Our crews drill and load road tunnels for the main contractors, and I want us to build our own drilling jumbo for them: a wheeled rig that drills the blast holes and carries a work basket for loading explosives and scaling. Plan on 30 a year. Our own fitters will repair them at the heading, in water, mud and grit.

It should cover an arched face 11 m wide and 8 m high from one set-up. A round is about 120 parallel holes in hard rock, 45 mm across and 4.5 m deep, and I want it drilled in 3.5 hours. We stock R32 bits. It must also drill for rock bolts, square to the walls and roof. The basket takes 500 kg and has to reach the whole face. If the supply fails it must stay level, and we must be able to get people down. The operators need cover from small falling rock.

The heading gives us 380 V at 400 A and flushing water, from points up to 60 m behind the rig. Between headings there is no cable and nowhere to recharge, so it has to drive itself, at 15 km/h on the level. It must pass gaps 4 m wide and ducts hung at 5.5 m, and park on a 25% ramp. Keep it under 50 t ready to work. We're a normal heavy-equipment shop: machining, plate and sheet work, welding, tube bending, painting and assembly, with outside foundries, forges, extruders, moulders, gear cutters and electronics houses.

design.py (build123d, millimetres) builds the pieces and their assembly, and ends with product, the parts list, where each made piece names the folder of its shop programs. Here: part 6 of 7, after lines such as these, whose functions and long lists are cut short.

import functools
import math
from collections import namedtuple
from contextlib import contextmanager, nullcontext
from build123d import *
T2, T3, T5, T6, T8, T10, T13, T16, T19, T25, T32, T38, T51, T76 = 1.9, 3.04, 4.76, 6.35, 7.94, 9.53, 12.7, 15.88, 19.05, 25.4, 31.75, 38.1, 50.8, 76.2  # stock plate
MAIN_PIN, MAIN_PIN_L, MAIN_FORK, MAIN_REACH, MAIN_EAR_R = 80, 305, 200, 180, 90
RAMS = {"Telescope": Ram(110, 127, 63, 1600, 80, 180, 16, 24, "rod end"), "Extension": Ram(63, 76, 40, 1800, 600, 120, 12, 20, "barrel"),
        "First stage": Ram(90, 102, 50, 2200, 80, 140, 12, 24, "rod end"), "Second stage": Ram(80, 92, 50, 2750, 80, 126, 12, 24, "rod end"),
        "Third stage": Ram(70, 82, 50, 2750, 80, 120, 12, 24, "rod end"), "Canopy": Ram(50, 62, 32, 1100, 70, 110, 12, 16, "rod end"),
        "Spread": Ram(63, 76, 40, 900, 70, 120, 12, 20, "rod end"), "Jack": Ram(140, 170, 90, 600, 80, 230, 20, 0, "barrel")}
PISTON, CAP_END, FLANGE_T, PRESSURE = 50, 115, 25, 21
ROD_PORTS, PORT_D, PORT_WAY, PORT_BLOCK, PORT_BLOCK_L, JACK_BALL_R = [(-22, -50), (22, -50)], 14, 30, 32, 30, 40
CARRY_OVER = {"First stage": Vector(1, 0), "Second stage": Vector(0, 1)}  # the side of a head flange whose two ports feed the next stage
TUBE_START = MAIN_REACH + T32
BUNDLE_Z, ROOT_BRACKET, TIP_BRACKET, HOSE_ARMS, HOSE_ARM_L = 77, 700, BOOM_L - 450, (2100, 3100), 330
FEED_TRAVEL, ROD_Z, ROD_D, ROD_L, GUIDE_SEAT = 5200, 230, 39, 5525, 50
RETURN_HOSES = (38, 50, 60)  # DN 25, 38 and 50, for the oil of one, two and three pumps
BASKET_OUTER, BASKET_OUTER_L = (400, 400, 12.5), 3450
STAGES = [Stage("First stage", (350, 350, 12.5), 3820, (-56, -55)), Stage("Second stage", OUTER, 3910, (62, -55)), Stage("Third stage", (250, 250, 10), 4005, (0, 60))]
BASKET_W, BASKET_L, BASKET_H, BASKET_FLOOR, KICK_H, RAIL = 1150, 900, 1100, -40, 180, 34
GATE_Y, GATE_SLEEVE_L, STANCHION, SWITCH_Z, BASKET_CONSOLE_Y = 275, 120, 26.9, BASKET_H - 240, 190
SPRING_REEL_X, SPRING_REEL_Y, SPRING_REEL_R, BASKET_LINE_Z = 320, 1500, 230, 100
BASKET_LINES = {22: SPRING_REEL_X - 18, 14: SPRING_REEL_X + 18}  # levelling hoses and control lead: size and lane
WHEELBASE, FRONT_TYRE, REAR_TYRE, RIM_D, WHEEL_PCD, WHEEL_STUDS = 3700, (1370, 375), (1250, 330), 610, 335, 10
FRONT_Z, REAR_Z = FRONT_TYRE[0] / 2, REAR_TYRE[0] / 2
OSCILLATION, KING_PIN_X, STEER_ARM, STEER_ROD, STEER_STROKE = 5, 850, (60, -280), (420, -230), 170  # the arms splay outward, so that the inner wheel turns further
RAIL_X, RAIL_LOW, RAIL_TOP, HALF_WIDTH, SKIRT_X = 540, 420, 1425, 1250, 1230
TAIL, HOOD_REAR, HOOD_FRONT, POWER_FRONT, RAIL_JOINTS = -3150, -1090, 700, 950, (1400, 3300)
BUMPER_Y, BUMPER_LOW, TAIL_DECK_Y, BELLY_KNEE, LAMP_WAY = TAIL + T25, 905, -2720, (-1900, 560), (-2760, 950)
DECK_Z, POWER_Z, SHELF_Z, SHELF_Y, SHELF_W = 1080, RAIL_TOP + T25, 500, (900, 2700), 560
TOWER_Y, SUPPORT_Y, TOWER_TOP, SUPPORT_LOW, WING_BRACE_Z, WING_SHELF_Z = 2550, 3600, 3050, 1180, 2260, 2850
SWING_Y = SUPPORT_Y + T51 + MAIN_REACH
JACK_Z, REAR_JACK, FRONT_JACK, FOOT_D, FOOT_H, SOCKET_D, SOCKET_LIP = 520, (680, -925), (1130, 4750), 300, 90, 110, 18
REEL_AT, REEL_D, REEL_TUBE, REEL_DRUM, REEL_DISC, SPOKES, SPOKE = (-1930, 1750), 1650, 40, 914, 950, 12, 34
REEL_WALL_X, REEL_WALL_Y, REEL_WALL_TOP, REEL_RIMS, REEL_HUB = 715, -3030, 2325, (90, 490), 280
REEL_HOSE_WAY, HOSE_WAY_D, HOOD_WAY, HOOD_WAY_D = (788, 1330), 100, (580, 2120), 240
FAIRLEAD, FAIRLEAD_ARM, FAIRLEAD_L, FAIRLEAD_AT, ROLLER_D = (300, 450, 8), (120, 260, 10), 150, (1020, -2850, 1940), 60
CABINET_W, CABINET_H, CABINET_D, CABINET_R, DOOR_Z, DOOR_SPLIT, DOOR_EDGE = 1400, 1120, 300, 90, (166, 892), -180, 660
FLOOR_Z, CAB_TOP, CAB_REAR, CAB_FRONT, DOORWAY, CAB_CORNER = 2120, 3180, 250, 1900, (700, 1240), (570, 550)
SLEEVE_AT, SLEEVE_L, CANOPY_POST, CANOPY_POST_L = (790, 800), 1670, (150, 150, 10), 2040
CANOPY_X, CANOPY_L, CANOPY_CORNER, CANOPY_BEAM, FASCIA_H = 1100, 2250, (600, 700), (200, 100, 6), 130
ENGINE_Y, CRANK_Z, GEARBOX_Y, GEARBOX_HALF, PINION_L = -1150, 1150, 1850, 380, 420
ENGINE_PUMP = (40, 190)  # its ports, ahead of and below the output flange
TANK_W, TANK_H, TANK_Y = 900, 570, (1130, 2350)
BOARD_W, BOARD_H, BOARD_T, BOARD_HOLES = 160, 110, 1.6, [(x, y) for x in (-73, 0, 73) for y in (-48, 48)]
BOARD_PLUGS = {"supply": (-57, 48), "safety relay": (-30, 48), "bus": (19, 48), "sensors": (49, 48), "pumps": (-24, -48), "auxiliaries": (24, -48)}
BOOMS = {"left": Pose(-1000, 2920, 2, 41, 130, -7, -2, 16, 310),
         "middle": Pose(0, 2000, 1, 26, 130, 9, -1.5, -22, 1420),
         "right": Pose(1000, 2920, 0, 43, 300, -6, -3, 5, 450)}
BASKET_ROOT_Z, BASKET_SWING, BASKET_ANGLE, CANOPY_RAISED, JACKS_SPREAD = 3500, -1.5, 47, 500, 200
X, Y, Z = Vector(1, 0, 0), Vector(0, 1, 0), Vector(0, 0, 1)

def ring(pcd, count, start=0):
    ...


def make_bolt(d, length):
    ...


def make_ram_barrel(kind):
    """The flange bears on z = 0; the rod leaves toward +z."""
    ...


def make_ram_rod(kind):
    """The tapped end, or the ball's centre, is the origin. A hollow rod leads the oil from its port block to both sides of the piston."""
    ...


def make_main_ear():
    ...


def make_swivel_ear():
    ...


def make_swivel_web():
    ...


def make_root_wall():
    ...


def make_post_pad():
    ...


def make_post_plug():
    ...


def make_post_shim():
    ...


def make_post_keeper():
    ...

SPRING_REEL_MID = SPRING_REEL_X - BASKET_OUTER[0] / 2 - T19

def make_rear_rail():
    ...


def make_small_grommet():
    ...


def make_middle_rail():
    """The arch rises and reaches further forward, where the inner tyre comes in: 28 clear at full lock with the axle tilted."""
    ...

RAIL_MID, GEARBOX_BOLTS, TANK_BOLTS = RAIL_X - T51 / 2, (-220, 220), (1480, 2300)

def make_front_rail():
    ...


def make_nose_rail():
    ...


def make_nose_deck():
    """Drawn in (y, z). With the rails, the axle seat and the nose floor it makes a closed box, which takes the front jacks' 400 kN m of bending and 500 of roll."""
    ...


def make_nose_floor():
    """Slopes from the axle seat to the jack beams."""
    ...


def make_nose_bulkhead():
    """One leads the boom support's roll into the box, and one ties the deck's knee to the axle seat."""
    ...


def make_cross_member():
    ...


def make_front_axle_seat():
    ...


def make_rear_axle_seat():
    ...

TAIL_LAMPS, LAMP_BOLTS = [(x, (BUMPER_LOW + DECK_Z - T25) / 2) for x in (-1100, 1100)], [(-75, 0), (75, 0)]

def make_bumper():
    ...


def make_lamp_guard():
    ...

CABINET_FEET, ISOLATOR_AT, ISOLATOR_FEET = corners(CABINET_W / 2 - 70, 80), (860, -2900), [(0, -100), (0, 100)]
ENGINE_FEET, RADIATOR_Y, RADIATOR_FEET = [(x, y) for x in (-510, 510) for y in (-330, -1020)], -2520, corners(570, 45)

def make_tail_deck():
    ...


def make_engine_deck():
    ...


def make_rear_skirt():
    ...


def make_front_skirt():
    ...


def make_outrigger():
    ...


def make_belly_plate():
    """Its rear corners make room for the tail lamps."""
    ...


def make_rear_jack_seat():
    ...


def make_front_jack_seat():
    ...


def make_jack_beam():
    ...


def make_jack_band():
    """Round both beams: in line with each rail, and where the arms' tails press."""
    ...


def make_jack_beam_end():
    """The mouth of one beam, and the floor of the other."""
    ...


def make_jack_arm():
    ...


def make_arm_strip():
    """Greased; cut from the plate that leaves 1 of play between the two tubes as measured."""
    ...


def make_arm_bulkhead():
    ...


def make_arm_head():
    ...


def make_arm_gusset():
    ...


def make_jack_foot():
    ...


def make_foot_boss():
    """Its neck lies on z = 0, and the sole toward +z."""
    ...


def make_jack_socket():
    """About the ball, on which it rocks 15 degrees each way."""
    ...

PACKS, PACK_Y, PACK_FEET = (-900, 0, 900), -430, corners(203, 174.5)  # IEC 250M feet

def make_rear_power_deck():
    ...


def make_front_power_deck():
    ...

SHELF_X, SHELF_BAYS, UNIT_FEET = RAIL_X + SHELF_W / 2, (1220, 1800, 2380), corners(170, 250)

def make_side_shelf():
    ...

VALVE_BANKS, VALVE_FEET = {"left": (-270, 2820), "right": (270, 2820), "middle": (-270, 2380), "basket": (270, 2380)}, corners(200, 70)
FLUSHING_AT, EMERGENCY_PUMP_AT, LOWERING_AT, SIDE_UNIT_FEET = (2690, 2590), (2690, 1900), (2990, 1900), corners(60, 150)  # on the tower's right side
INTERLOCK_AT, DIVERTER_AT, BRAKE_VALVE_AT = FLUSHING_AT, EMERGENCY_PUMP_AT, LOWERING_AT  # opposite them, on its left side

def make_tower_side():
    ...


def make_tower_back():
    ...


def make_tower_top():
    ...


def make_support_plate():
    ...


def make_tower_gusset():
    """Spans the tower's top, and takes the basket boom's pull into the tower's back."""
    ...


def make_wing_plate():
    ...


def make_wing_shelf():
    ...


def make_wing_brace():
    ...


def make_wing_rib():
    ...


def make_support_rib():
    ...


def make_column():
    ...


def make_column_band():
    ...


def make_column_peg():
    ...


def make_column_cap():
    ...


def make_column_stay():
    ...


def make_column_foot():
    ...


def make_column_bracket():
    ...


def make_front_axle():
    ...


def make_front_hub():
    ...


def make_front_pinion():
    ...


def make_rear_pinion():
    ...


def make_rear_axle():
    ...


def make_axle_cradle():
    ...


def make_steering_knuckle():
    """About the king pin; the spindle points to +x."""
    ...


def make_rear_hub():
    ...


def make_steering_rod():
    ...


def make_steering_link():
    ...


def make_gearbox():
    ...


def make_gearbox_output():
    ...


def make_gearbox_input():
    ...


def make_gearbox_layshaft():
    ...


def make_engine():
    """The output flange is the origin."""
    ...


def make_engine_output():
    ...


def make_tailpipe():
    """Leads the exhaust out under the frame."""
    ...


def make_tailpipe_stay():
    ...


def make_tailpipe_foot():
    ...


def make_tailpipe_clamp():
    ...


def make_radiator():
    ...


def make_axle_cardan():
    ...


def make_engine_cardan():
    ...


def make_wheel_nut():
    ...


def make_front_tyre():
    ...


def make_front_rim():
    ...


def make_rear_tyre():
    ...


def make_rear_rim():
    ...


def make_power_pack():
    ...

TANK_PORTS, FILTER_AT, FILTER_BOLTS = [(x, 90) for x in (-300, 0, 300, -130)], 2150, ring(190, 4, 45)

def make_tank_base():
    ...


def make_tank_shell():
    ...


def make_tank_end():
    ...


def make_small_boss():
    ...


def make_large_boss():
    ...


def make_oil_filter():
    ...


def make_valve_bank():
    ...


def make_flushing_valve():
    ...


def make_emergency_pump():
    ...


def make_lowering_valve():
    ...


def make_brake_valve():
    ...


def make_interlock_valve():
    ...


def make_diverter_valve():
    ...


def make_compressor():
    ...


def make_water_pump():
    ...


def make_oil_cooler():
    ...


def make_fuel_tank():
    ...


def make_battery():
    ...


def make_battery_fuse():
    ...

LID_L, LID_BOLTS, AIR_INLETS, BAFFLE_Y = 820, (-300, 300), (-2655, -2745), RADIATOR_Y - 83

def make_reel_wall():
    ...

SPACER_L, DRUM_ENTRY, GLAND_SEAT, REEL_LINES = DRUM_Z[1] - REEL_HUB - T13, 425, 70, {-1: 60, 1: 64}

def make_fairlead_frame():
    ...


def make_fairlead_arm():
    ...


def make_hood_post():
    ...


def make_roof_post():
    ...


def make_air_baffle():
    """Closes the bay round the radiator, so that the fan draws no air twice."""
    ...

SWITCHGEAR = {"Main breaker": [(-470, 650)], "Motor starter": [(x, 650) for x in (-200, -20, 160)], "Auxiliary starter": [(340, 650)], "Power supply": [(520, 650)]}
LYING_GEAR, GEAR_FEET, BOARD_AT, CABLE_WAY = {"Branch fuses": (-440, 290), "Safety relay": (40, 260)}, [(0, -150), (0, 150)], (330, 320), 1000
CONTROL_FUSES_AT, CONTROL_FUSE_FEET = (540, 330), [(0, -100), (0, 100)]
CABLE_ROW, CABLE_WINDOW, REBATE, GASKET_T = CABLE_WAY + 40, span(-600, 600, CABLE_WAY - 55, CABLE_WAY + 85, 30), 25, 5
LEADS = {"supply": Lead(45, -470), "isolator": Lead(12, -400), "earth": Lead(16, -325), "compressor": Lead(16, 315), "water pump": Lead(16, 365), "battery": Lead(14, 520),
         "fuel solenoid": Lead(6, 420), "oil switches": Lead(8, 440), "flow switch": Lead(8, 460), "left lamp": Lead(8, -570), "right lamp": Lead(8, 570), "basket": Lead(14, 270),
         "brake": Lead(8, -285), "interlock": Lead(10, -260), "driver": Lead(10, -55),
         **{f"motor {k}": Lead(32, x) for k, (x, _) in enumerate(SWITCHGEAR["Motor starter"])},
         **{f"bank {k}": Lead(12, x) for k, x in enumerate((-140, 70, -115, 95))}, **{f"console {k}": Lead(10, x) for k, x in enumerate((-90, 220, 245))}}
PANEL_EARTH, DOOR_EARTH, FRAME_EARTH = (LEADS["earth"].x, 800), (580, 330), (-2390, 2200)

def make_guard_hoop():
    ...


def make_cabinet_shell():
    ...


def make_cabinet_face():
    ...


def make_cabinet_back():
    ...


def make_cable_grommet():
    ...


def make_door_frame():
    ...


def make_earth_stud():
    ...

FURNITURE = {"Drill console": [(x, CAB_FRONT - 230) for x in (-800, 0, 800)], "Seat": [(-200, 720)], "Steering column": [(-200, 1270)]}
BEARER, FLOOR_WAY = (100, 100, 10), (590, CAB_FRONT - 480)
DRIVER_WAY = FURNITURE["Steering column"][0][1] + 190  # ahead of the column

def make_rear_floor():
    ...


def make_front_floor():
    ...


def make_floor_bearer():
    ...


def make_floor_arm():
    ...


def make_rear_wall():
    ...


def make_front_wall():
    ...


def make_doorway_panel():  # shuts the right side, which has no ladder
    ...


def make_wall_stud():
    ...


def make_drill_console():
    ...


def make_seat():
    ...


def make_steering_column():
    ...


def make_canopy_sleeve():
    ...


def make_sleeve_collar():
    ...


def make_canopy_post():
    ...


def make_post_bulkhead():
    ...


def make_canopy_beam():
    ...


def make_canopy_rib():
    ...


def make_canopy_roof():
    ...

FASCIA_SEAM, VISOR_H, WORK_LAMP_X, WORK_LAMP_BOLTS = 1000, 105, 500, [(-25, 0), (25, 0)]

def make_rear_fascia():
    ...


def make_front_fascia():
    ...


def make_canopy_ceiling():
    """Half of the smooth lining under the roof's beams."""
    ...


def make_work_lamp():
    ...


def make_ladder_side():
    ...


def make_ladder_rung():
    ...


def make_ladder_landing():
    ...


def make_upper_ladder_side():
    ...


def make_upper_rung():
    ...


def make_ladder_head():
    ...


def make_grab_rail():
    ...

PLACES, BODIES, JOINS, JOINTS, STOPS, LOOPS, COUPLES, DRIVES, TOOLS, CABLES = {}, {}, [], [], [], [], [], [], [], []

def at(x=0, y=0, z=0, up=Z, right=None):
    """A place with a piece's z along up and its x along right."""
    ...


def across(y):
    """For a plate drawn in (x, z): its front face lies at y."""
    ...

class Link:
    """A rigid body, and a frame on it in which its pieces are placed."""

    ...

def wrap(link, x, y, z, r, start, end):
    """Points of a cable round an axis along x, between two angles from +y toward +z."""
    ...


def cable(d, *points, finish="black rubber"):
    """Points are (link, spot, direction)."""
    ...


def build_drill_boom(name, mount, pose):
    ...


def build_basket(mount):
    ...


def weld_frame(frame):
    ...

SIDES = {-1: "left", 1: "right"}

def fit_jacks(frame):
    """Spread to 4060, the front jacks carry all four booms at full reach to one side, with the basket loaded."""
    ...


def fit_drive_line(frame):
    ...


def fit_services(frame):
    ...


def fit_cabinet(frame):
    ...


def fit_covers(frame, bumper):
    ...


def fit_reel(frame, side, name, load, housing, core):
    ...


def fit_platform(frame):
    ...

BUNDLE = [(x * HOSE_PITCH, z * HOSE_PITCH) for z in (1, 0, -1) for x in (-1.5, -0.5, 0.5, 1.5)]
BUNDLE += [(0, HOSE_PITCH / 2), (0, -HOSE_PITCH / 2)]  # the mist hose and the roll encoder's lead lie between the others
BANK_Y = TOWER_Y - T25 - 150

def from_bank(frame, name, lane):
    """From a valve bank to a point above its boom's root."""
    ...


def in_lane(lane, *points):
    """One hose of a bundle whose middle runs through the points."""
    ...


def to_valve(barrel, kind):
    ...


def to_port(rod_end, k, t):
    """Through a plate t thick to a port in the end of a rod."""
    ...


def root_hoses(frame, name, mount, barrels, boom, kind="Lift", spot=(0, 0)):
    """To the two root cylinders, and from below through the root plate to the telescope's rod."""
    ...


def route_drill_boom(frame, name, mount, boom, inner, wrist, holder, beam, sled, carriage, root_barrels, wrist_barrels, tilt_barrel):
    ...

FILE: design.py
def route_basket(frame, mount, boom, tip, basket, screen, sensor, barrels, master_barrel, level_barrel):
    """Gives the control lead's way from the valve bank to the spring reel, which pays out the telescope's 7700."""
    root_hoses(frame, "basket", mount, barrels, boom, "Basket lift", STAGES[0].spot)
    for k, (stage, following) in enumerate(zip(STAGES, STAGES[1:]), 1):  # each head flange feeds the next rod; the pipes are fitted before the stage is slid in
        back = Link(f"basket telescope {k}", boom.frame * Pos(0, TUBE_START + k * (RAMS[stage.kind].nose + T25)) * across(-T25))
        out, turn = CARRY_OVER[stage.kind], -1 if following is STAGES[-1] else 1
        for x, y in ROD_PORTS:
            port, start = Vector(*following.spot) + Vector(x, y * turn), Vector(*stage.spot) + out * (RAMS[stage.kind].flange / 2) + Z.cross(out) * x + Z * (FLANGE_T / 2)
            cable(10, (back, start, out), (back, port + Z * 18, (port - start).normalized() * 0.4 - Z), (back, port - Z * T25, -Z), finish="zinc steel")

    hub = BASKET_OUTER[0] / 2 + T19 + SPRING_REEL_MID + 72

    def to_reel(k):
        """Lies in a bight on the tower, which the boom draws out as it dips to the ground"""
        bight = in_lane(BUNDLE[6 + k], (frame, (0, TOWER_Y - 50, TOWER_TOP + 90), Y), (frame, (0, SUPPORT_Y - 350, TOWER_TOP + 50), Y), (frame, (0, SUPPORT_Y - 80, TOWER_TOP + 380), Z),
                        (frame, (0, SWING_Y - 80, BASKET_ROOT_Z + 600), Y))
        return [*from_bank(frame, "basket", BUNDLE[6 + k])[:-1], *bight, *in_lane(BUNDLE[6 + k], (boom, (0, ROOT_BRACKET, BASKET_OUTER[1] / 2 + BUNDLE_Z), Y)),
                (boom, (hub - 110, SPRING_REEL_Y - 130 - 30 * k, 350), X + Y * 0.5), (boom, (hub, SPRING_REEL_Y - 25 * k, 220), -Z), (boom, (hub, SPRING_REEL_Y - 24 * k, 40 - 8 * k), -Z)]

    def from_reel(d):
        x = BASKET_LINES[d]
        return [*wrap(boom, x, SPRING_REEL_Y, 0, SPRING_REEL_R + (d - 22) / 2, 180, 90), *[(tip, (x, y, BASKET_LINE_Z), Y) for y in (-MAIN_REACH - T25, -MAIN_REACH)], (basket, (x + 60, 190, 300), Z)]
    cable(22, *to_reel(0))
    cable(22, (*to_valve(master_barrel, "Master")[:2], -Z), (master_barrel, (110, 250, -180), X), (master_barrel, (200, 330, -90), Z + Y * 0.5), (boom, (215, 760, -250), X * 0.5 + Y * 0.5 + Z),
          (boom, (400, 1050, -200), Y + X * 0.5), (boom, (hub, SPRING_REEL_Y - 60, -150), Y + Z), (boom, (hub, SPRING_REEL_Y, -40), Z))
    cable(22, *from_reel(22), (level_barrel, (30, 250, -70), -X))
    cable(14, *from_reel(14), (sensor, (190, 0, -120), Z), (sensor, (100, 0, 120), -X), (sensor, (10, 0, 32), -Z))
    cable(14, (sensor, (-10, 0, 32), Z), (sensor, (-120, 0, 110), -X), (sensor, (-400, 110, 60), -X), (screen, (-300, BASKET_H - 60, 70), X), (screen, (-90, SWITCH_Z, 35), X), (screen, (-38, SWITCH_Z, 35), X))
    cable(10, (screen, (38, SWITCH_Z, 35), X), (screen, (BASKET_CONSOLE_Y - 115, SWITCH_Z, 35), X))
    return to_reel(1)

def route_carrier(frame, panel, doors, roof, reels, outriggers, basket_lead):
    def run(d, *points, finish="black rubber"):
        cable(d, *[p if len(p) == 3 else (frame, *p) for p in points], finish=finish)

    def gear_top(piece, k=0, depth=125):
        x, z = SWITCHGEAR[piece][k]
        return panel, (x, z + 130, depth), Y

    def plug(name):
        x, y = BOARD_PLUGS[name]
        return panel, (BOARD_AT[0] + x, BOARD_AT[1] + y, 15 + BOARD_T), Z

    def through_grommet(lead):
        return [*wrap(panel, LEADS[lead].x, CABLE_ROW - 140, 0, 140, 90, 0), (panel, (LEADS[lead].x, CABLE_ROW, -30), -Z)]

    def over_radiator(lead):
        return [*through_grommet(lead), *[((LEADS[lead].x, y, DECK_Z + CABLE_ROW), Y) for y in (BAFFLE_Y - 20, BAFFLE_Y + 20)]]

    def out_of_bay(lead, lane_x, lane_z):
        """Through the cabinet's back, over the radiator and through the hood's back."""
        return [*over_radiator(lead), ((lane_x, HOOD_REAR - 200, lane_z), Y), ((lane_x, HOOD_REAR + 100, lane_z), Y)]

    def past_starters(lead):
        return [(panel, (LEADS[lead].x, z, depth), Y) for z, depth in ((520, 225), (740, 210))]

    def terminal(x):
        """On the safety relay's rail."""
        return panel, (relay[0] + x, relay[1], 125 if abs(x) < 50 else 110), Z

    def lead(name, *points, finish="black rubber"):
        run(LEADS[name].d, *points, finish=finish)

    # 380 V, and the water hose on the other reel
    (x, y, z), (breaker,), fuses, relay, bend = FAIRLEAD_AT, SWITCHGEAR["Main breaker"], *LYING_GEAR.values(), 195
    for (side, d), reel in zip(REEL_LINES.items(), reels):
        run(d, ((side * x, REEL_AT[0] - 330, REEL_AT[1] + 670), -Y - Z * 0.5), ((side * x, y, z - 20), -Y - Z * 0.9), ((side * x, y - 150, z - 300), -Z), ((side * x, y + 130, z - 580), Y))
        cable(d, (reel, (0, REEL_DRUM / 2, DRUM_ENTRY), -Y), (reel, (0, REEL_DRUM / 2 - 40, DRUM_ENTRY), -Y), *wrap(reel, 0, bend, REEL_HUB - 20, bend, 90, 180), (reel, (0, 0, -T25 - 40), -Z))
    lead("supply", gear_top("Main breaker"), *over_radiator("supply"), ((-520, RADIATOR_Y + 130, 2110), Y), ((-600, REEL_AT[0] - 115, REEL_AT[1]), Y))
    lead("isolator", (panel, (LEADS["isolator"].x, breaker[1] + 130, 125), Y), *through_grommet("isolator"), ((-250, AIR_INLETS[1], 2000), X), ((300, AIR_INLETS[1], 2000), X),
         ((REEL_WALL_X, AIR_INLETS[1], 1620), X - Z), ((REEL_WALL_X + 50, AIR_INLETS[1], 1570), X - Z), ((*ISOLATOR_AT, DECK_Z + 220), -Z))
    for k, (x, lane) in enumerate(zip(PACKS, (-650, -520, 650))):
        lead(f"motor {k}", gear_top("Motor starter", k), *out_of_bay(f"motor {k}", lane, 2120), ((x, PACK_Y - 110, POWER_Z + 560), Y))
    for name, x, depth, y, z in (("compressor", 600, 60, SHELF_BAYS[0], 860), ("water pump", 620, 100, SHELF_BAYS[2], 990)):
        lead(name, gear_top("Auxiliary starter", 0, depth), *out_of_bay(name, x, 2060), ((x, POWER_FRONT, 1930), Y), ((SHELF_X, y, SHELF_Z + z), -Z))
    run(LEADS["supply"].d, (panel, (breaker[0], breaker[1] - 130, 90), -Y), (panel, (breaker[0], fuses[1] + 90, 90), -Y))
    for n, (piece, k, d) in enumerate([("Motor starter", k, 20) for k in range(3)] + [("Auxiliary starter", 0, 14), ("Power supply", 0, 10)]):
        (x, z), level = SWITCHGEAR[piece][k], fuses[1] + 75 - 21 * n
        run(d, (panel, (fuses[0] + 130, level, 135), X), (panel, (x - 80, level, 135), X), (panel, (x, z - 130, 110), Y))
    stud, earth = (*PANEL_EARTH, 6), "#7fae2a plastic"
    lead("earth", (panel, (breaker[0] + 105, stud[1] - 60, 20), X + Y * 0.5), (panel, stud, Y), finish=earth)
    lead("earth", (panel, stud, Y), (panel, (stud[0], CABLE_ROW - 100, 50), Y + Z * 0.4), *wrap(panel, stud[0], CABLE_ROW - 60, 0, 60, 90, 0), *over_radiator("earth")[3:],
         ((6 - REEL_WALL_X, *FRAME_EARTH), -X), finish=earth)
    for side, leaf in doors.items():
        run(6, (panel, stud, -Y), (panel, (stud[0], 470, 20), -Y), (panel, (-230, 380, 20), -Y), (panel, (-230, 200, 20), -Y), (panel, (side * 520, 110, 60), X * side), (panel, (side * 620, 190, CABINET_D - 100), Y + Z),
            (leaf, (side * DOOR_EARTH[0], DOOR_EARTH[1], -3), Y), finish=earth)

    # 24 V
    x, z = SWITCHGEAR["Power supply"][0]
    fuse_x, fuse_z = CONTROL_FUSES_AT
    run(14, (panel, (x, z - 130, 50), -Y), (panel, (x, fuse_z + 85, 50), -Y), finish="red plastic")
    run(8, (panel, (fuse_x - 45, fuse_z + 60, 50), -X), (panel, (BOARD_AT[0], fuse_z + 55, 75), -X), (*plug("supply")[:2], -Z), finish="red plastic")
    run(16, (panel, (fuse_x - 45, fuse_z - 60, 50), -X), (panel, (BOARD_AT[0], fuse_z - 110, 60), -X), (panel, (relay[0] + 130, relay[1], 50), -X), finish="red plastic")  # a core from each fuse to its terminal
    for name, along in (("safety relay", 25), ("bus", -25)):
        run(8, plug(name), (panel, (relay[0] + 130, relay[1] + along, 80), -X))
    for piece, name in (("Motor starter", "pumps"), ("Auxiliary starter", "auxiliaries")):
        for x, z in SWITCHGEAR[piece]:
            run(6, plug(name), (panel, (BOARD_AT[0], z - 240, 90), Y), (panel, (x + 30, z - 130, 90), Y), finish="blue plastic")
    posts = [(-SHELF_X, y + end, SHELF_Z + 255) for y in SHELF_BAYS[1:] for end in (-200, 200)]
    lead("battery", gear_top("Power supply"), *out_of_bay("battery", -610, 2050), ((-610, POWER_FRONT, 1930), Y), (posts[0], -Z), finish="red plastic")
    lead("fuel solenoid", plug("auxiliaries"), *past_starters("fuel solenoid"), *over_radiator("fuel solenoid"), ((390, RADIATOR_Y + 100, 2120), Y),
         ((390, ENGINE_Y - 1100, 1850), -Z), ((170, ENGINE_Y - 1060, CRANK_Z + 400), -X), finish="blue plastic")
    run(14, (posts[1], Z), ((-SHELF_X, sum(SHELF_BAYS[1:]) / 2, SHELF_Z + 350), Y), (posts[2], -Z))
    run(14, (posts[3], Z), ((-RAIL_X, posts[3][1], SHELF_Z + 450), X))
    for d, start, x, end in ((16, posts[0], -620, (-280, ENGINE_Y - 420, CRANK_Z + 165)), (12, (-700, SHELF_BAYS[0], SHELF_Z + 720), -595, (-200, ENGINE_Y - 700, CRANK_Z + 225))):  # starter lead, fuel line
        run(d, (start, Z), ((x, POWER_FRONT, 1560), -Y), ((x, HOOD_REAR + 100, 2180), -Y), ((x, HOOD_REAR - 60, 2180), -Y), ((-480, ENGINE_Y - 300, 1650), -Z), (end, X - Z))
    y, z = EMERGENCY_PUMP_AT
    run(12, (posts[0], Z), ((-600, 1200, 1700), Z * 0.3 - Y), ((-400, POWER_FRONT + 90, 1750), X), ((400, POWER_FRONT + 90, 1750), X), ((520, 1200, 1750), Y), ((520, TANK_Y[1], 1750), Y),
        ((RAIL_X + 200, y - 57, z), Y), finish="red plastic")
    for k, (x, z) in enumerate(VALVE_BANKS.values()):
        side, name = math.copysign(1, x), f"bank {k}"
        lead(name, terminal(LEADS[name].x * 0.8), *past_starters(name), *out_of_bay(name, side * 640, 2170 - 15 * k), ((side * 640, POWER_FRONT, 1975), Y), ((side * 640, CAB_FRONT + 100, 1975), Y),
             ((x + side * 175, BANK_Y + 40, z + 40), X * -side))
    (x, z), (y, level) = VALVE_BANKS["right"], FLUSHING_AT
    run(10, ((x + 175, BANK_Y + 40, z), X), ((RAIL_X + 60, TOWER_Y - 20, z), Y), ((RAIL_X + 60, y, level + 110), -Z))
    for k, (x, y) in enumerate(FURNITURE["Drill console"]):
        side, name = math.copysign(1, x), f"console {k}"
        lead(name, terminal(LEADS[name].x * 0.43), *past_starters(name), *out_of_bay(name, side * 600, 2200), ((side * 580, POWER_FRONT, 1975), Y), ((side * 580, FLOOR_WAY[1] - 120, 1975), Y),
             ((side * FLOOR_WAY[0], FLOOR_WAY[1], FLOOR_Z - 40), Z), ((x, y - 100, FLOOR_Z + 300), Y))
    for name, knee, end in (("oil switches", ((600, FILTER_AT, 2200), Z - X), (0, FILTER_AT, RAIL_TOP + T10 + TANK_H + 130)),
                            ("flow switch", ((SHELF_X, SHELF_BAYS[2] - 200, 1600), -Z), (SHELF_X, SHELF_BAYS[2] - 180, SHELF_Z + 130))):
        lead(name, plug("sensors"), *past_starters(name), *out_of_bay(name, 660, 2080), ((660, POWER_FRONT, 1950), Y), ((660, CAB_FRONT + 50, 1950), Y), knee, (end, -Z))
    for (side, word), (x, z) in zip(SIDES.items(), TAIL_LAMPS):
        name = word + " lamp"
        lead(name, (panel, (fuse_x + 20 * side, fuse_z + 60, 70), Z), *[(panel, (fuse_x + 20 * side, level, depth), Y) for level, depth in ((520, 200), (740, 210))],
             *([(panel, (along, 850, 240), -X) for along in (400, -400)] if side < 0 else []), *through_grommet(name), ((LEADS[name].x, TAIL_DECK_Y + 30, 2040), -Z),
             ((side * 400, TAIL_DECK_Y + 50, 1600), -Z), ((side * 400, TAIL_DECK_Y + 50, DECK_Z), -Z), ((side * RAIL_MID, *LAMP_WAY), X * side), ((x - side * 95, BUMPER_Y + 30, z), X * side))
    for side in SIDES:
        for y, z, way in ((T5, -FASCIA_H / 2, -Y), (CANOPY_L - T5, -VISOR_H / 2, Y)):
            x, ahead = side * (SLEEVE_AT[0] - 155), SLEEVE_AT[1] + 100
            run(8, ((side * 660, CAB_FRONT - 230, FLOOR_Z + 60), X * -side), ((x - side * 40, 1200, FLOOR_Z + 20), -Y), ((x, ahead + 40, FLOOR_Z + 300), Z), *wrap(frame, x, ahead, CAB_TOP - 100, 40, 0, 180),
                *wrap(frame, x, ahead - 85, CAB_TOP - 550, 45, 0, -180), (roof, (x, ahead - 130, -300), Z),
                (roof, (x - side * 60, ahead - 130 + way.Y * 130, -140), way), (roof, (side * WORK_LAMP_X, y - way.Y * 200, -125), way), (roof, (side * WORK_LAMP_X, y, z), way))
    lead("basket", terminal(120), *past_starters("basket"), *out_of_bay("basket", 600, 2185), ((680, POWER_FRONT, 1975), Y), ((680, CAB_FRONT + 50, 1975), Y), ((680, CAB_FRONT + 200, 2200), Z), *basket_lead[1:])

    # Oil and water on the carrier
    for (x, z), pack, name, lane in zip(TANK_PORTS, PACKS, BOOMS, (-620, -570, 620)):
        side, port_z, (bank_x, bank_z) = math.copysign(1, lane), RAIL_TOP + T10 + z, VALVE_BANKS[name]
        inlet = ((pack - side * 110, PACK_Y + 730, POWER_Z + 250), X * side) if pack else ((0, PACK_Y + 950, POWER_Z + 250), -Y)
        run(60, ((x, TANK_Y[0] - 22, port_z), -Y), *([((x, 750, port_z), -Y)] if pack else []), inlet)
        run(38, ((pack, PACK_Y + 640, POWER_Z + 360), Z), (((pack + lane) / 2, 420, POWER_Z + 500), Y + X * ((lane - pack) / 300)), ((lane, 700, 1860), Y), ((lane, CAB_FRONT + 100, 1860), Y),
            ((lane + side * 50, BANK_Y + 80, bank_z - 220), Z), ((bank_x + side * 175, BANK_Y + 80, bank_z - 30), X * -side))
    for (x, z), name in zip(TANK_PORTS, ("left", "basket", "right", "middle")):  # leak oil
        port_z, (bank_x, bank_z) = RAIL_TOP + T10 + z, VALVE_BANKS[name]
        side = math.copysign(1, bank_x)
        run(30, ((x, TANK_Y[1] + 22, port_z), Y), ((x, BANK_Y + 95, port_z + 100), Z), ((x / 6, BANK_Y + 95, 2200), Z), ((bank_x - side * 175, BANK_Y + 95, bank_z), X * side + Z))
    (x, high), (_, z) = VALVE_BANKS["right"], VALVE_BANKS["basket"]
    one, two, three = RETURN_HOSES
    run(one, ((175 - x, BANK_Y + 40, high), X), ((x - 175, BANK_Y + 40, high), X))  # the returns gather at the fourth bank, and go on to the cooler
    run(two, ((x, BANK_Y + 25, high - 80), -Z), ((x, BANK_Y + 25, z + 80), -Z))
    run(three, ((x - 50, BANK_Y + 20, z - 80), -Z), ((RAIL_X + 10, BANK_Y + 85, 1940), X), ((SHELF_X + 150, SHELF_BAYS[1] + 220, 1810), -Y), ((SHELF_X, SHELF_BAYS[1] - 200, SHELF_Z + 575), -Z))

    # On the move the engine's gear pump feeds the fourth bank
    def to_engine_pump(side):
        return [((side * 110, POWER_FRONT - 110, 1040), -Y), ((side * 110, -500, 1040), -Y), ((side * 26, ENGINE_Y + ENGINE_PUMP[0], CRANK_Z - ENGINE_PUMP[1]), -Y)]
    run(38, ((TANK_PORTS[3][0], TANK_Y[0] - 22, port_z), -Y), ((-120, POWER_FRONT + 30, port_z - 130), -Z), ((-110, POWER_FRONT + 30, 1180), -Z), *to_engine_pump(-1))
    run(22, ((x + 110, BANK_Y + 20, z - 80), -Z), ((x + 110, BANK_Y + 20, 1400), -Z), ((x + 110, BANK_Y - 80, 1300), -Y), ((x + 110, 1500, 1300), -Y), *to_engine_pump(1))
    run(50, ((170, ENGINE_Y - 1050, CRANK_Z + 490), X), ((400, ENGINE_Y - 1060, 1810), Z + X * 0.3), ((450, RADIATOR_Y + 80, 2000), -Y))  # coolant
    run(50, ((-230, ENGINE_Y - 950, CRANK_Z + 80), -X), ((-460, RADIATOR_Y + 80, 1180), -Y))
    run(50, ((590, REEL_AT[0] + 75, REEL_AT[1]), Y), ((525, HOOD_REAR, 2110), Y), ((470, -300, 1560), Y), ((600, POWER_FRONT, 1560), Y), ((750, 1320, 1540), Y + X * 0.6),
        ((SHELF_X + 210, SHELF_BAYS[1] - 198, 1200), -Z), ((SHELF_X + 210, SHELF_BAYS[1] - 198, SHELF_Z + 285), -Z), ((SHELF_X + 35, SHELF_BAYS[1] - 198, SHELF_Z + 110), -X))  # water, by way of the cooler
    run(50, ((SHELF_X, SHELF_BAYS[1] + 220, SHELF_Z + 110), Y), ((SHELF_X, SHELF_BAYS[2] - 200, SHELF_Z + 90), Y))
    run(three, ((SHELF_X, SHELF_BAYS[1] + 200, SHELF_Z + 575), Z), ((SHELF_X + 90, SHELF_BAYS[1] + 180, 1760), Z), ((430, FILTER_AT - 100, 2150), -X),
        ((75, FILTER_AT, RAIL_TOP + T10 + TANK_H + 75), -X))
    y, z = FLUSHING_AT
    for d, start, lane in ((16, (SHELF_X, SHELF_BAYS[0] + 90, SHELF_Z + 860), -30), (22, (SHELF_X, SHELF_BAYS[0] + 150, SHELF_Z + 860), 0),
                           (38, (SHELF_X + 140, SHELF_BAYS[2], SHELF_Z + 85), 70)):  # oil mist, air and flushing water
        run(d, (start, X if lane > 0 else Z), ((SHELF_X + 4 * lane, start[1] + 70 - lane, start[2] + 150), Z if lane > 0 else Y + Z), ((SHELF_X + 90 + lane, y - 200 + 2 * lane, 1950), Z),
            ((RAIL_X + 65, y - 35 + lane, z - 110), Z))

    # The basket's valve bank also serves the jacks, the canopy and the reels
    (x, z), (way_x, low) = VALVE_BANKS["basket"], REEL_HOSE_WAY
    run(30, ((175 - x, BANK_Y + 40, z), X), ((x - 175, BANK_Y + 40, z), X))
    # The emergency pump draws from the tank and feeds the hand valve, whose hoses join the basket's lift and telescope lines past the bank
    (pump_y, pump_z), hand_y = EMERGENCY_PUMP_AT, LOWERING_AT[0]
    run(16, ((TANK_PORTS[2][0] + 20, TANK_Y[1] + 22, port_z), Y), ((430, TOWER_Y - 90, port_z + 20), X), ((RAIL_X + 60, pump_y - 110, port_z + 130), Y * 0.5 + Z), ((RAIL_X + 60, pump_y - 30, pump_z - 65), Z))
    run(12, ((RAIL_X + 60, pump_y + 65, pump_z), Y), ((RAIL_X + 60, hand_y - 90, pump_z), Y))
    run(22, ((RAIL_X + 60, hand_y - 40, pump_z + 110), Z), ((RAIL_X + 30, pump_y + 90, pump_z + 270), Z * 0.3 - Y), ((RAIL_X + 25, TOWER_Y - 20, z - 60), Z * 0.4 - Y), ((x + 175, BANK_Y + 40, z - 10), -X))
    run(8, ((x + 175, BANK_Y + 70, z + 20), X), ((RAIL_X + 50, TOWER_Y - 20, z - 110), Y * 0.5 - Z), ((RAIL_X + 60, pump_y, pump_z + 65), -Z))  # the basket's lowering button, to the pump's contactor

    def down_side(side, k):
        y = BANK_Y - 75 - 18 * k
        return [((x + side * (160 - 18 * k), BANK_Y, z - 70), -Y), ((x + side * 250, y, z - 120), X * side), ((side * 600, y, z - 130), X * side), ((side * 720, y, z - 300), -Z), ((side * 720, y, 1750), -Z)]

    def aft(side, k, y):
        return [*down_side(side, k), ((side * 565, 1850, low + 36 - 18 * k), -Y), ((side * 565, y, low + 36 - 18 * k), -Y)]

    def forward(side, k):
        return [*down_side(side, k), *[((side * (570 + 5 * k), y, level), Y) for y, level in ((TOWER_Y + 100, 1450), (SUPPORT_Y, 1430), (WHEELBASE + 560, 1150))]]
    # The engine's pump reaches the three boom banks by the diverter valve; the interlock valve vents the pilot lines of all four
    def tower_port(spot, along, up=0):
        return -RAIL_X - 60, spot[0] + along, spot[1] + up

    def to_bank_face(name, start, k):
        (bank_x, bank_z), end = VALVE_BANKS[name], 1 if name == "middle" else -1
        level, y = bank_z + end * 60, BANK_Y - 50 - 26 * k
        return [((start[0], BANK_Y + 60, (start[2] + level) / 2), Z * ((level - start[2]) / 400) - Y), ((-RAIL_X + 40, y, level + end * 60), X),
                *([((0, y, level + end * 60), X)] if bank_x > 0 else []), ((bank_x - 130 + 26 * k, BANK_Y, level), Y)]

    run(22, *down_side(-1, 5)[:3], ((-630, BANK_Y - 40, 2030), Y * 0.8 - Z), (tower_port(DIVERTER_AT, -90, -60), Y))
    for k, name in enumerate(BOOMS):
        start = tower_port(DIVERTER_AT, -90, 30 * k)
        run(22, (start, -Y), *to_bank_face(name, start, 0))
    for k, name in enumerate(VALVE_BANKS):
        start = tower_port(INTERLOCK_AT, -90, 75 - 50 * k)
        run(14, (start, -Y), *to_bank_face(name, start, 1))
    run(8, *down_side(-1, 6)[:3], ((-680, BANK_Y + 60, 2300), Y + Z * 0.5), ((-690, INTERLOCK_AT[0], INTERLOCK_AT[1] - 70), Z))  # the loop through the jacks' and outriggers' switches
    run(8, ((-x - 175, BANK_Y + 70, z), -X), ((-RAIL_X - 100, BANK_Y + 130, z - 200), Y * 0.5 - Z), ((-RAIL_X - 140, DIVERTER_AT[0], DIVERTER_AT[1] + 22), -Z))
    for name, lane, knee, end in (("interlock", -500, ((-720, BANK_Y + 40, 2300), Y + Z), ((-690, INTERLOCK_AT[0] - 20, INTERLOCK_AT[1] + 50), Y)),
                                  ("brake", -488, ((-780, DIVERTER_AT[0], 1975), Y), ((-690, BRAKE_VALVE_AT[0] - 80, BRAKE_VALVE_AT[1]), Y))):
        lead(name, terminal(-125 if name == "brake" else -120), *past_starters(name), *out_of_bay(name, lane, 2085), ((lane - 10, 300, 1985), Y), ((lane - 160, POWER_FRONT, 1990), Y),
             ((lane - 170, CAB_FRONT + 100, 1990), Y), knee, end)

    # The priority valve charges the brake accumulators; the spring brake is held off through a hose of its own
    run(16, *down_side(-1, 7)[:3], ((-700, BANK_Y + 100, 1800), Y * 0.8 - Z), ((-620, DIVERTER_AT[0] + 100, 1680), Y), (tower_port(BRAKE_VALVE_AT, -30, -110), Z))
    run(12, (tower_port(BRAKE_VALVE_AT, 25, -110), -Z), ((-600, TOWER_Y + 100, 1620), -Y), ((-480, TOWER_Y - 110, 1520), X - Z * 0.5), ((-330, TOWER_Y - 110, 1330), -Z), ((-70, TOWER_Y - 80, 1000), Y),
        ((-70, RAIL_JOINTS[1] - 170, 940), Y), ((-70, WHEELBASE - 290, REAR_Z + 133), -Z + Y * 0.3))
    jack = RAMS["Jack"]
    jack_top = JACK_Z + jack.stroke + PISTON + 70
    for side in SIDES:
        arm, rod_end, loop = outriggers[side][0], outriggers[-side][1], (400 - JACKS_SPREAD, 125)
        beam = arm.on(frame) * Pos(-JACKS_SPREAD, 0)
        run(16, *forward(side, 0), (beam, (900, -side * 110, 1000), Y * side - Z * 0.5), (beam, (800, 0, jack_top - 50 - 2 * loop[1]), -X),  # a loop that rolls out with the arm
            *wrap(arm * Rot(0, 0, -90), 0, loop[0], jack_top - 50 - loop[1], loop[1], 270, 90), (arm, (FRONT_JACK[0] - jack.od / 2, 0, jack_top - 50), X))
        run(16, *forward(side, 4), ((side * 1000, FRONT_JACK[1] - 260, 1030), Y + X * side), ((side * 1110, rod_end.point().Y, 900), -Z), (rod_end, (*ROD_PORTS[0], T38 + 70), -Z), *to_port(rod_end, 0, T38))
        run(16, *aft(side, 1, SLEEVE_AT[1] + 300), ((side * (SLEEVE_AT[0] - 90), SLEEVE_AT[1], low - 20), X * side - Y * 0.5), *to_port(frame * at(side * SLEEVE_AT[0], SLEEVE_AT[1], POWER_Z, -Z, -X), 0, T25))
        run(16, *aft(side, 2, -500), ((side * way_x, HOOD_REAR + 100, low), -Y), ((side * way_x, HOOD_REAR - 50, low), -Y), ((side * way_x, REEL_AT[0] + 88, REEL_AT[1] - 88), Z - Y))
        run(16, *aft(side, 3, -600), ((side * REAR_JACK[0], REAR_JACK[1] + jack.od / 2, jack_top - 50), -Y))

    # From the platform: pilot lines to the banks; the orbital valve's supply and its hoses to the steering cylinder; the two brake circuits, the shift lead, the throttle cable and the start lead
    def through_floor(side, a, b):
        return [((side * (FLOOR_WAY[0] + a), FLOOR_WAY[1] + b, level), -Z) for level in (FLOOR_Z + 20, FLOOR_Z - 60)]

    def to_bank(name, side, a):
        x, z = VALVE_BANKS[name]
        return [((side * (FLOOR_WAY[0] + a), FLOOR_WAY[1] + 160, 1930), Y), ((side * (FLOOR_WAY[0] + a), CAB_FRONT + 100, 1930), Y),
                ((side * (FLOOR_WAY[0] + a), BANK_Y + 110, z - 80), Z), ((x + side * 175, BANK_Y + 115, z + 55), X * -side)]
    for (x, y), name, side, a in zip(FURNITURE["Drill console"], BOOMS, (-1, -1, 1), (14, -14, 14)):
        run(22, ((x, y - 100, FLOOR_Z + 200), -Y), *through_floor(side, a, 24), *to_bank(name, side, a))
    run(22, ((0, y - 100, FLOOR_Z + 160), -Y), *through_floor(1, -14, 24), *to_bank("basket", 1, -14))
    (x, y), = FURNITURE["Steering column"]
    run(16, ((x + 70, y, FLOOR_Z + 40), X), ((FLOOR_WAY[0] - 110, FLOOR_WAY[1] - 24, FLOOR_Z + 90), X), *through_floor(1, -20, -24), *to_bank("basket", 1, -36))

    def from_column(k):
        return [((x - 70, y, FLOOR_Z + 80 + 30 * k), -X), *through_floor(-1, 22 * k - 22, -22)]

    def between_rails(z):
        return [((-570, POWER_FRONT + 130, z + 120), -Z), ((-450, POWER_FRONT + 120, z), X)]
    run(16, *from_column(2), ((-565, 1100, low - 36), -Y), ((-565, -150, low - 36), -Y), ((-565, -330, 1100), -Z), ((-565, -330, 930), -Z), ((-470, -330, 830), X), ((-185, STEER_ROD[1], REAR_Z + 55), -Z))
    run(12, *from_column(1), *between_rails(1460), ((-380, 1200, 1330), Y - Z), ((-380, GEARBOX_Y + 300, 1100), Y), ((-110, TOWER_Y - 80, 950), Y), ((-110, RAIL_JOINTS[1] - 150, 900), Y), ((-110, WHEELBASE - 170, 740), Y))
    run(8, *from_column(0), *between_rails(1445), ((-300, POWER_FRONT + 120, 1400), X - Z * 0.3), ((335, 1400, 1300), Y), ((335, GEARBOX_Y - 150, 1200), Y))

    def through_driver_way(k):
        a, b = ring(44, 4, 45)[k]
        return [((x + a, y + 75, FLOOR_Z + 60 + 25 * k), Y), *[((x + a, DRIVER_WAY + b, level), -Z) for level in (FLOOR_Z + 10, FLOOR_Z - 50)]]

    def under_floor(k, along):
        return (-350 - 22 * k, along, FLOOR_Z - 85), -Y

    def to_engine(k):
        return [*through_driver_way(k), under_floor(k, 1200), under_floor(k, CAB_REAR), *[((-495 - 15 * k, along, 2160), -Y) for along in (HOOD_REAR + 100, HOOD_REAR - 60)]]

    run(8, *to_engine(1), ((-440, ENGINE_Y - 600, 1600), -Y - Z * 0.5), ((-250, ENGINE_Y - 880, CRANK_Z + 350), X))  # accelerator
    run(6, ((335, GEARBOX_Y - 150, 1150), -Y), ((335, 1400, 1250), -Y), ((80, POWER_FRONT + 40, 1240), -Y - X * 0.4), ((40, POWER_FRONT - 110, 1245), -Y - X * 0.3), ((-110, 400, 1240), -Y), ((-110, HOOD_REAR + 100, 1240), -Y),
        ((-130, HOOD_REAR - 20, 1260), -Y - X), ((-330, ENGINE_Y - 60, 1340), -Y - X * 0.5), ((-280, ENGINE_Y - 500, CRANK_Z + 215), -Z), finish="blue plastic")  # the key's start signal, on from the neutral switch
    run(16, *through_driver_way(0), ((-300, DRIVER_WAY + 150, FLOOR_Z - 85), Y - X), ((-380, CAB_FRONT + 50, FLOOR_Z - 85), Y), ((-380, TANK_Y[1], FLOOR_Z - 85), Y),
        ((-400, TANK_Y[1] + 70, 1900), -Z), ((-560, TOWER_Y - 70, 1700), Y * 0.5 - X), ((-620, TOWER_Y + 100, 1660), Y), (tower_port(BRAKE_VALVE_AT, 0, -110), Z))  # the accumulators, to the pedal
    run(12, *through_driver_way(2), under_floor(0, 1200), under_floor(0, TANK_Y[0] - 20), ((-350, POWER_FRONT + 90, 1900), -Z), ((-200, POWER_FRONT + 90, 1400), -Z), ((-60, POWER_FRONT - 110, 900), -Y),
        ((-130, 400, 860), -Y), ((-450, 280, 800), -X - Y * 0.5), ((-560, 60, REAR_Z + 100), -Z))  # rear brakes
    lead("driver", terminal(-20), *past_starters("driver"), *out_of_bay("driver", -525, 2165), ((-500, -300, 2130), Y), ((-394, CAB_REAR, FLOOR_Z - 85), Y), ((-394, POWER_FRONT, FLOOR_Z - 85), Y), ((-394, 1200, FLOOR_Z - 85), Y),
         *[(spot, -way) for spot, way in through_driver_way(3)[::-1]])


def build():
    frame = Link("frame")
    mounts, bumper = weld_frame(frame)
    outriggers = fit_jacks(frame)
    fit_services(frame)
    fit_drive_line(frame)
    roof = fit_platform(frame)
    panel, doors = fit_cabinet(frame)
    reels = [fit_reel(frame, -1, "cable reel", "Trailing cable", "Slip ring housing", "Slip ring rotor"),
             fit_reel(frame, 1, "hose reel", "Water hose", "Water union", "Water union rotor")]
    fit_covers(frame, bumper)
    for _, hang in reels:
        hang()
    booms = {name: build_drill_boom(name, mounts[name], BOOMS[name]) for name in ("middle", "left")}
    basket = build_basket(mounts["basket"])
    booms["right"] = build_drill_boom("right", mounts["right"], BOOMS["right"])
    for name, links in booms.items():
        route_drill_boom(frame, name, mounts[name], *links)
    route_carrier(frame, panel, doors, roof, [reel for reel, _ in reels], outriggers, route_basket(frame, mounts["basket"], *basket))


def drilling_show():
    jacks, spread = [f"front {word} jack" for word in SIDES.values()], {word + " outrigger": RAMS["Spread"].stroke - JACKS_SPREAD for word in SIDES.values()}
    level, drill = {"basket swing": -12, "basket lift": -17, "basket levelling": 17}, {}
    reach = {"basket telescope 1": 1100, "basket telescope 2": 1400, "basket telescope 3": 1400, "canopy lift": 300}
    for (name, pose), lift, swing, roll in zip(BOOMS.items(), (12, 0, 12), (24, 0, -24), (-60, 0, 60)):
        level |= {name + " lift": lift - pose.lift, name + " wrist tilt": -lift - pose.wrist_tilt, name + " swing": swing - pose.swing, name + " wrist swing": -swing - pose.wrist_swing}
        reach |= {name + " telescope": 1400 - pose.telescope, name + " extension": (1700 if swing else 1050) - pose.extension, name + " roll": roll - pose.roll}
        drill |= {name + " feed": FEED_TRAVEL, name + " rotation": 720}
    level["right bolting tilt"] = 8  # the look-out of a contour hole
    set_down = [{"move": move, "seconds": 0.4} for move in (dict.fromkeys(jacks, -150), spread, dict.fromkeys(jacks, 0))]
    return [*set_down, {"move": level, "seconds": 1.5}, {"move": reach, "seconds": 1.5}, {"move": drill, "seconds": 2.2, "steady": True}]


if __name__ == "__main__":
    build()
    assembly = Compound(children=[
        *[place * make_cross_member() for place in PLACES["Cross member"]],  # Cross member
        *[place * make_middle_rail() for place in PLACES["Middle rail"]],  # Middle rail
        *[place * make_front_rail() for place in PLACES["Front rail"]],  # Front rail
        *[place * make_rear_rail() for place in PLACES["Rear rail"]],  # Rear rail
        *[place * make_nose_rail() for place in PLACES["Nose rail"]],  # Nose rail
        *[place * make_tower_side() for place in PLACES["Tower side"]],  # Tower side
        *[place * make_rear_axle_seat() for place in PLACES["Rear axle seat"]],  # Rear axle seat
        *[place * make_front_axle_seat() for place in PLACES["Front axle seat"]],  # Front axle seat
        *[place * make_nose_bulkhead() for place in PLACES["Nose bulkhead"]],  # Nose bulkhead
        *[place * make_nose_deck() for place in PLACES["Nose deck"]],  # Nose deck
        *[place * make_nose_floor() for place in PLACES["Nose floor"]],  # Nose floor
        *[place * make_jack_beam() for place in PLACES["Jack beam"]],  # Jack beam
        *[place * make_jack_band() for place in PLACES["Jack band"]],  # Jack band
        *[place * make_jack_beam_end() for place in PLACES["Jack beam end"]],  # Jack beam end
        *[place * make_support_plate() for place in PLACES["Support plate"]],  # Support plate
        *[place * make_support_rib() for place in PLACES["Support rib"]],  # Support rib
        *[place * make_tower_back() for place in PLACES["Tower back"]],  # Tower back
        *[place * make_tower_top() for place in PLACES["Tower top"]],  # Tower top
        *[place * make_tail_deck() for place in PLACES["Tail deck"]],  # Tail deck
        *[place * make_bumper() for place in PLACES["Bumper"]],  # Bumper
        *[place * make_lamp_guard() for place in PLACES["Lamp guard"]],  # Lamp guard
        *[place * make_rear_power_deck() for place in PLACES["Rear power deck"]],  # Rear power deck
        *[place * make_front_power_deck() for place in PLACES["Front power deck"]],  # Front power deck
        *[place * make_guard_hoop() for place in PLACES["Guard hoop"]],  # Guard hoop
        *[place * make_roof_post() for place in PLACES["Roof post"]],  # Roof post
        *[place * make_tower_gusset() for place in PLACES["Tower gusset"]],  # Tower gusset
        *[place * make_outrigger() for place in PLACES["Outrigger"]],  # Outrigger
        *[place * make_rear_jack_seat() for place in PLACES["Rear jack seat"]],  # Rear jack seat
        *[place * make_rear_skirt() for place in PLACES["Rear skirt"]],  # Rear skirt
        *[place * make_front_skirt() for place in PLACES["Front skirt"]],  # Front skirt
        *[place * make_engine_deck() for place in PLACES["Engine deck"]],  # Engine deck
        *[place * make_reel_wall() for place in PLACES["Reel wall"]],  # Reel wall
        *[place * make_fairlead_arm() for place in PLACES["Fairlead arm"]],  # Fairlead arm
        *[place * make_fairlead_frame() for place in PLACES["Fairlead frame"]],  # Fairlead frame
        *[place * make_side_shelf() for place in PLACES["Side shelf"]],  # Side shelf
        *[place * make_wing_plate() for place in PLACES["Wing plate"]],  # Wing plate
        *[place * make_wing_brace() for place in PLACES["Wing brace"]],  # Wing brace
        *[place * make_wing_rib() for place in PLACES["Wing rib"]],  # Wing rib
        *[place * make_column_foot() for place in PLACES["Column foot"]],  # Column foot
        *[place * make_column() for place in PLACES["Column"]],  # Column
        *[place * make_column_band() for place in PLACES["Column band"]],  # Column band
        *[place * make_column_peg() for place in PLACES["Column peg"]],  # Column peg
        *[place * make_column_cap() for place in PLACES["Column cap"]],  # Column cap
        *[place * make_column_stay() for place in PLACES["Column stay"]],  # Column stay
        *[place * make_column_bracket() for place in PLACES["Column bracket"]],  # Column bracket
        *[place * make_wing_shelf() for place in PLACES["Wing shelf"]],  # Wing shelf
        *[place * make_hood_post() for place in PLACES["Hood post"]],  # Hood post
        *[place * make_canopy_sleeve() for place in PLACES["Canopy sleeve"]],  # Canopy sleeve
        *[place * make_floor_bearer() for place in PLACES["Floor bearer"]],  # Floor bearer
        *[place * make_floor_arm() for place in PLACES["Floor arm"]],  # Floor arm
        *[place * make_earth_stud() for place in PLACES["Earth stud"]],  # Earth stud
        *[place * make_air_baffle() for place in PLACES["Air baffle"]],  # Air baffle
        *[place * make_belly_plate() for place in PLACES["Belly plate"]],  # Belly plate
        *[place * make_rear_floor() for place in PLACES["Rear floor"]],  # Rear floor
        *[place * make_front_floor() for place in PLACES["Front floor"]],  # Front floor
        *[place * make_sleeve_collar() for place in PLACES["Sleeve collar"]],  # Sleeve collar
        *[place * make_rear_wall() for place in PLACES["Rear wall"]],  # Rear wall
        *[place * make_grab_rail() for place in PLACES["Grab rail"]],  # Grab rail
        *[place * make_front_wall() for place in PLACES["Front wall"]],  # Front wall
        *[place * make_doorway_panel() for place in PLACES["Doorway panel"]],  # Doorway panel
        *[place * make_wall_stud() for place in PLACES["Wall stud"]],  # Wall stud
        *[place * make_main_ear() for place in PLACES["Main ear"]],  # Main ear
        *[place * make_root_wall() for place in PLACES["Root wall"]],  # Root wall
        *[place * make_swivel_ear() for place in PLACES["Swivel ear"]],  # Swivel ear
        *[place * make_swivel_web() for place in PLACES["Swivel web"]],  # Swivel web

        *[place * make_small_grommet() for place in PLACES["Small grommet"]],  # Small grommet
        *[place * make_cable_grommet() for place in PLACES["Cable grommet"]],  # Cable grommet
        *[place * make_jack_arm() for place in PLACES["Jack arm"]],  # Jack arm
        *[place * make_arm_strip() for place in PLACES["Arm strip"]],  # Arm strip
        *[place * make_arm_bulkhead() for place in PLACES["Arm bulkhead"]],  # Arm bulkhead
        *[place * make_arm_head() for place in PLACES["Arm head"]],  # Arm head
        *[place * make_front_jack_seat() for place in PLACES["Front jack seat"]],  # Front jack seat
        *[place * make_arm_gusset() for place in PLACES["Arm gusset"]],  # Arm gusset
        *[place * make_ram_barrel("Spread") for place in PLACES["Spread barrel"]],  # Spread barrel
        *[place * make_ram_rod("Spread") for place in PLACES["Spread rod"]],  # Spread rod
        *[place * make_bolt(12, 45) for place in PLACES["Bolt M12x45"]],  # Bolt M12x45
        *[place * make_bolt(20, 70) for place in PLACES["Bolt M20x70"]],  # Bolt M20x70
        *[place * make_foot_boss() for place in PLACES["Foot boss"]],  # Foot boss
        *[place * make_jack_foot() for place in PLACES["Jack foot"]],  # Jack foot
        *[place * make_ram_barrel("Jack") for place in PLACES["Jack barrel"]],  # Jack barrel
        *[place * make_ram_rod("Jack") for place in PLACES["Jack rod"]],  # Jack rod
        *[place * make_jack_socket() for place in PLACES["Jack socket"]],  # Jack socket
        *[place * make_bolt(20, 50) for place in PLACES["Bolt M20x50"]],  # Bolt M20x50
        *[place * make_power_pack() for place in PLACES["Power pack"]],  # Power pack
        *[place * make_tank_base() for place in PLACES["Tank base"]],  # Tank base
        *[place * make_tank_shell() for place in PLACES["Tank shell"]],  # Tank shell
        *[place * make_tank_end() for place in PLACES["Tank end"]],  # Tank end
        *[place * make_large_boss() for place in PLACES["Large boss"]],  # Large boss
        *[place * make_small_boss() for place in PLACES["Small boss"]],  # Small boss
        *[place * make_bolt(12, 30) for place in PLACES["Bolt M12x30"]],  # Bolt M12x30
        *[place * make_oil_filter() for place in PLACES["Oil filter"]],  # Oil filter
        *[place * make_bolt(6, 16) for place in PLACES["Bolt M6x16"]],  # Bolt M6x16
        *[place * make_valve_bank() for place in PLACES["Valve bank"]],  # Valve bank
        *[place * make_flushing_valve() for place in PLACES["Flushing valve"]],  # Flushing valve
        *[place * make_emergency_pump() for place in PLACES["Emergency pump"]],  # Emergency pump
        *[place * make_lowering_valve() for place in PLACES["Lowering valve"]],  # Lowering valve
        *[place * make_brake_valve() for place in PLACES["Brake valve"]],  # Brake valve
        *[place * make_interlock_valve() for place in PLACES["Interlock valve"]],  # Interlock valve
        *[place * make_diverter_valve() for place in PLACES["Diverter valve"]],  # Diverter valve
        *[place * make_fuel_tank() for place in PLACES["Fuel tank"]],  # Fuel tank
        *[place * make_battery() for place in PLACES["Battery"]],  # Battery
        *[place * make_compressor() for place in PLACES["Compressor"]],  # Compressor
        *[place * make_oil_cooler() for place in PLACES["Oil cooler"]],  # Oil cooler
        *[place * make_water_pump() for place in PLACES["Water pump"]],  # Water pump
        *[place * make_battery_fuse() for place in PLACES["Battery fuse"]],  # Battery fuse
        *[place * make_gearbox() for place in PLACES["Gearbox"]],  # Gearbox
        *[place * make_gearbox_output() for place in PLACES["Gearbox output"]],  # Gearbox output
        *[place * make_gearbox_layshaft() for place in PLACES["Gearbox layshaft"]],  # Gearbox layshaft
        *[place * make_gearbox_input() for place in PLACES["Gearbox input"]],  # Gearbox input
        *[place * make_engine_cardan() for place in PLACES["Engine cardan"]],  # Engine cardan
        *[place * make_engine() for place in PLACES["Engine"]],  # Engine
        *[place * make_engine_output() for place in PLACES["Engine output"]],  # Engine output
        *[place * make_tailpipe() for place in PLACES["Tailpipe"]],  # Tailpipe
        *[place * make_tailpipe_stay() for place in PLACES["Tailpipe stay"]],  # Tailpipe stay
        *[place * make_tailpipe_foot() for place in PLACES["Tailpipe foot"]],  # Tailpipe foot
        *[place * make_tailpipe_clamp() for place in PLACES["Tailpipe clamp"]],  # Tailpipe clamp
        *[place * make_radiator() for place in PLACES["Radiator"]],  # Radiator
        *[place * make_front_axle() for place in PLACES["Front axle"]],  # Front axle
        *[place * make_front_pinion() for place in PLACES["Front pinion"]],  # Front pinion
        *[place * make_front_hub() for place in PLACES["Front hub"]],  # Front hub
        *[place * make_bolt(24, 70) for place in PLACES["Bolt M24x70"]],  # Bolt M24x70
        *[place * make_axle_cradle() for place in PLACES["Axle cradle"]],  # Axle cradle
        *[place * make_rear_axle() for place in PLACES["Rear axle"]],  # Rear axle
        *[place * make_rear_pinion() for place in PLACES["Rear pinion"]],  # Rear pinion
        *[place * make_steering_rod() for place in PLACES["Steering rod"]],  # Steering rod
        *[place * make_steering_knuckle() for place in PLACES["Steering knuckle"]],  # Steering knuckle
        *[place * make_steering_link() for place in PLACES["Steering link"]],  # Steering link
        *[place * make_rear_hub() for place in PLACES["Rear hub"]],  # Rear hub
        *[place * make_axle_cardan() for place in PLACES["Axle cardan"]],  # Axle cardan
        *[place * make_front_rim() for place in PLACES["Front rim"]],  # Front rim
        *[place * make_front_tyre() for place in PLACES["Front tyre"]],  # Front tyre
        *[place * make_wheel_nut() for place in PLACES["Wheel nut"]],  # Wheel nut
        *[place * make_bolt(20, 60) for place in PLACES["Bolt M20x60"]],  # Bolt M20x60
        *[place * make_rear_rim() for place in PLACES["Rear rim"]],  # Rear rim
        *[place * make_rear_tyre() for place in PLACES["Rear tyre"]],  # Rear tyre
        *[place * make_ladder_landing() for place in PLACES["Ladder landing"]],  # Ladder landing
        *[place * make_ladder_side() for place in PLACES["Ladder side"]],  # Ladder side
        *[place * make_ladder_rung() for place in PLACES["Ladder rung"]],  # Ladder rung
        *[place * make_upper_ladder_side() for place in PLACES["Upper ladder side"]],  # Upper ladder side
        *[place * make_upper_rung() for place in PLACES["Upper rung"]],  # Upper rung
        *[place * make_ladder_head() for place in PLACES["Ladder head"]],  # Ladder head
        *[place * make_drill_console() for place in PLACES["Drill console"]],  # Drill console
        *[place * make_bolt(8, 20) for place in PLACES["Bolt M8x20"]],  # Bolt M8x20
        *[place * make_seat() for place in PLACES["Seat"]],  # Seat
        *[place * make_steering_column() for place in PLACES["Steering column"]],  # Steering column
        *[place * make_canopy_beam() for place in PLACES["Canopy beam"]],  # Canopy beam
        *[place * make_canopy_rib() for place in PLACES["Canopy rib"]],  # Canopy rib
        *[place * make_canopy_roof() for place in PLACES["Canopy roof"]],  # Canopy roof
        *[place * make_rear_fascia() for place in PLACES["Rear fascia"]],  # Rear fascia
        *[place * make_front_fascia() for place in PLACES["Front fascia"]],  # Front fascia
        *[place * make_canopy_ceiling() for place in PLACES["Canopy ceiling"]],  # Canopy ceiling
        *[place * make_canopy_post() for place in PLACES["Canopy post"]],  # Canopy post
        *[place * make_post_bulkhead() for place in PLACES["Post bulkhead"]],  # Post bulkhead
        *[place * make_post_shim() for place in PLACES["Post shim"]],  # Post shim
        *[place * make_post_plug() for place in PLACES["Post plug"]],  # Post plug
        *[place * make_ram_barrel("Canopy") for place in PLACES["Canopy barrel"]],  # Canopy barrel
        *[place * make_ram_rod("Canopy") for place in PLACES["Canopy rod"]],  # Canopy rod
        *[place * make_work_lamp() for place in PLACES["Work lamp"]],  # Work lamp
        *[place * make_bolt(8, 16) for place in PLACES["Bolt M8x16"]],  # Bolt M8x16
        *[place * make_bolt(16, 45) for place in PLACES["Bolt M16x45"]],  # Bolt M16x45
        *[place * make_post_pad() for place in PLACES["Post pad"]],  # Post pad
        *[place * make_post_keeper() for place in PLACES["Post keeper"]],  # Post keeper
        *[place * make_cabinet_back() for place in PLACES["Cabinet back"]],  # Cabinet back
        *[place * make_cabinet_shell() for place in PLACES["Cabinet shell"]],  # Cabinet shell
        *[place * make_cabinet_face() for place in PLACES["Cabinet face"]],  # Cabinet face
        *[place * make_door_frame() for place in PLACES["Door frame"]],  # Door frame
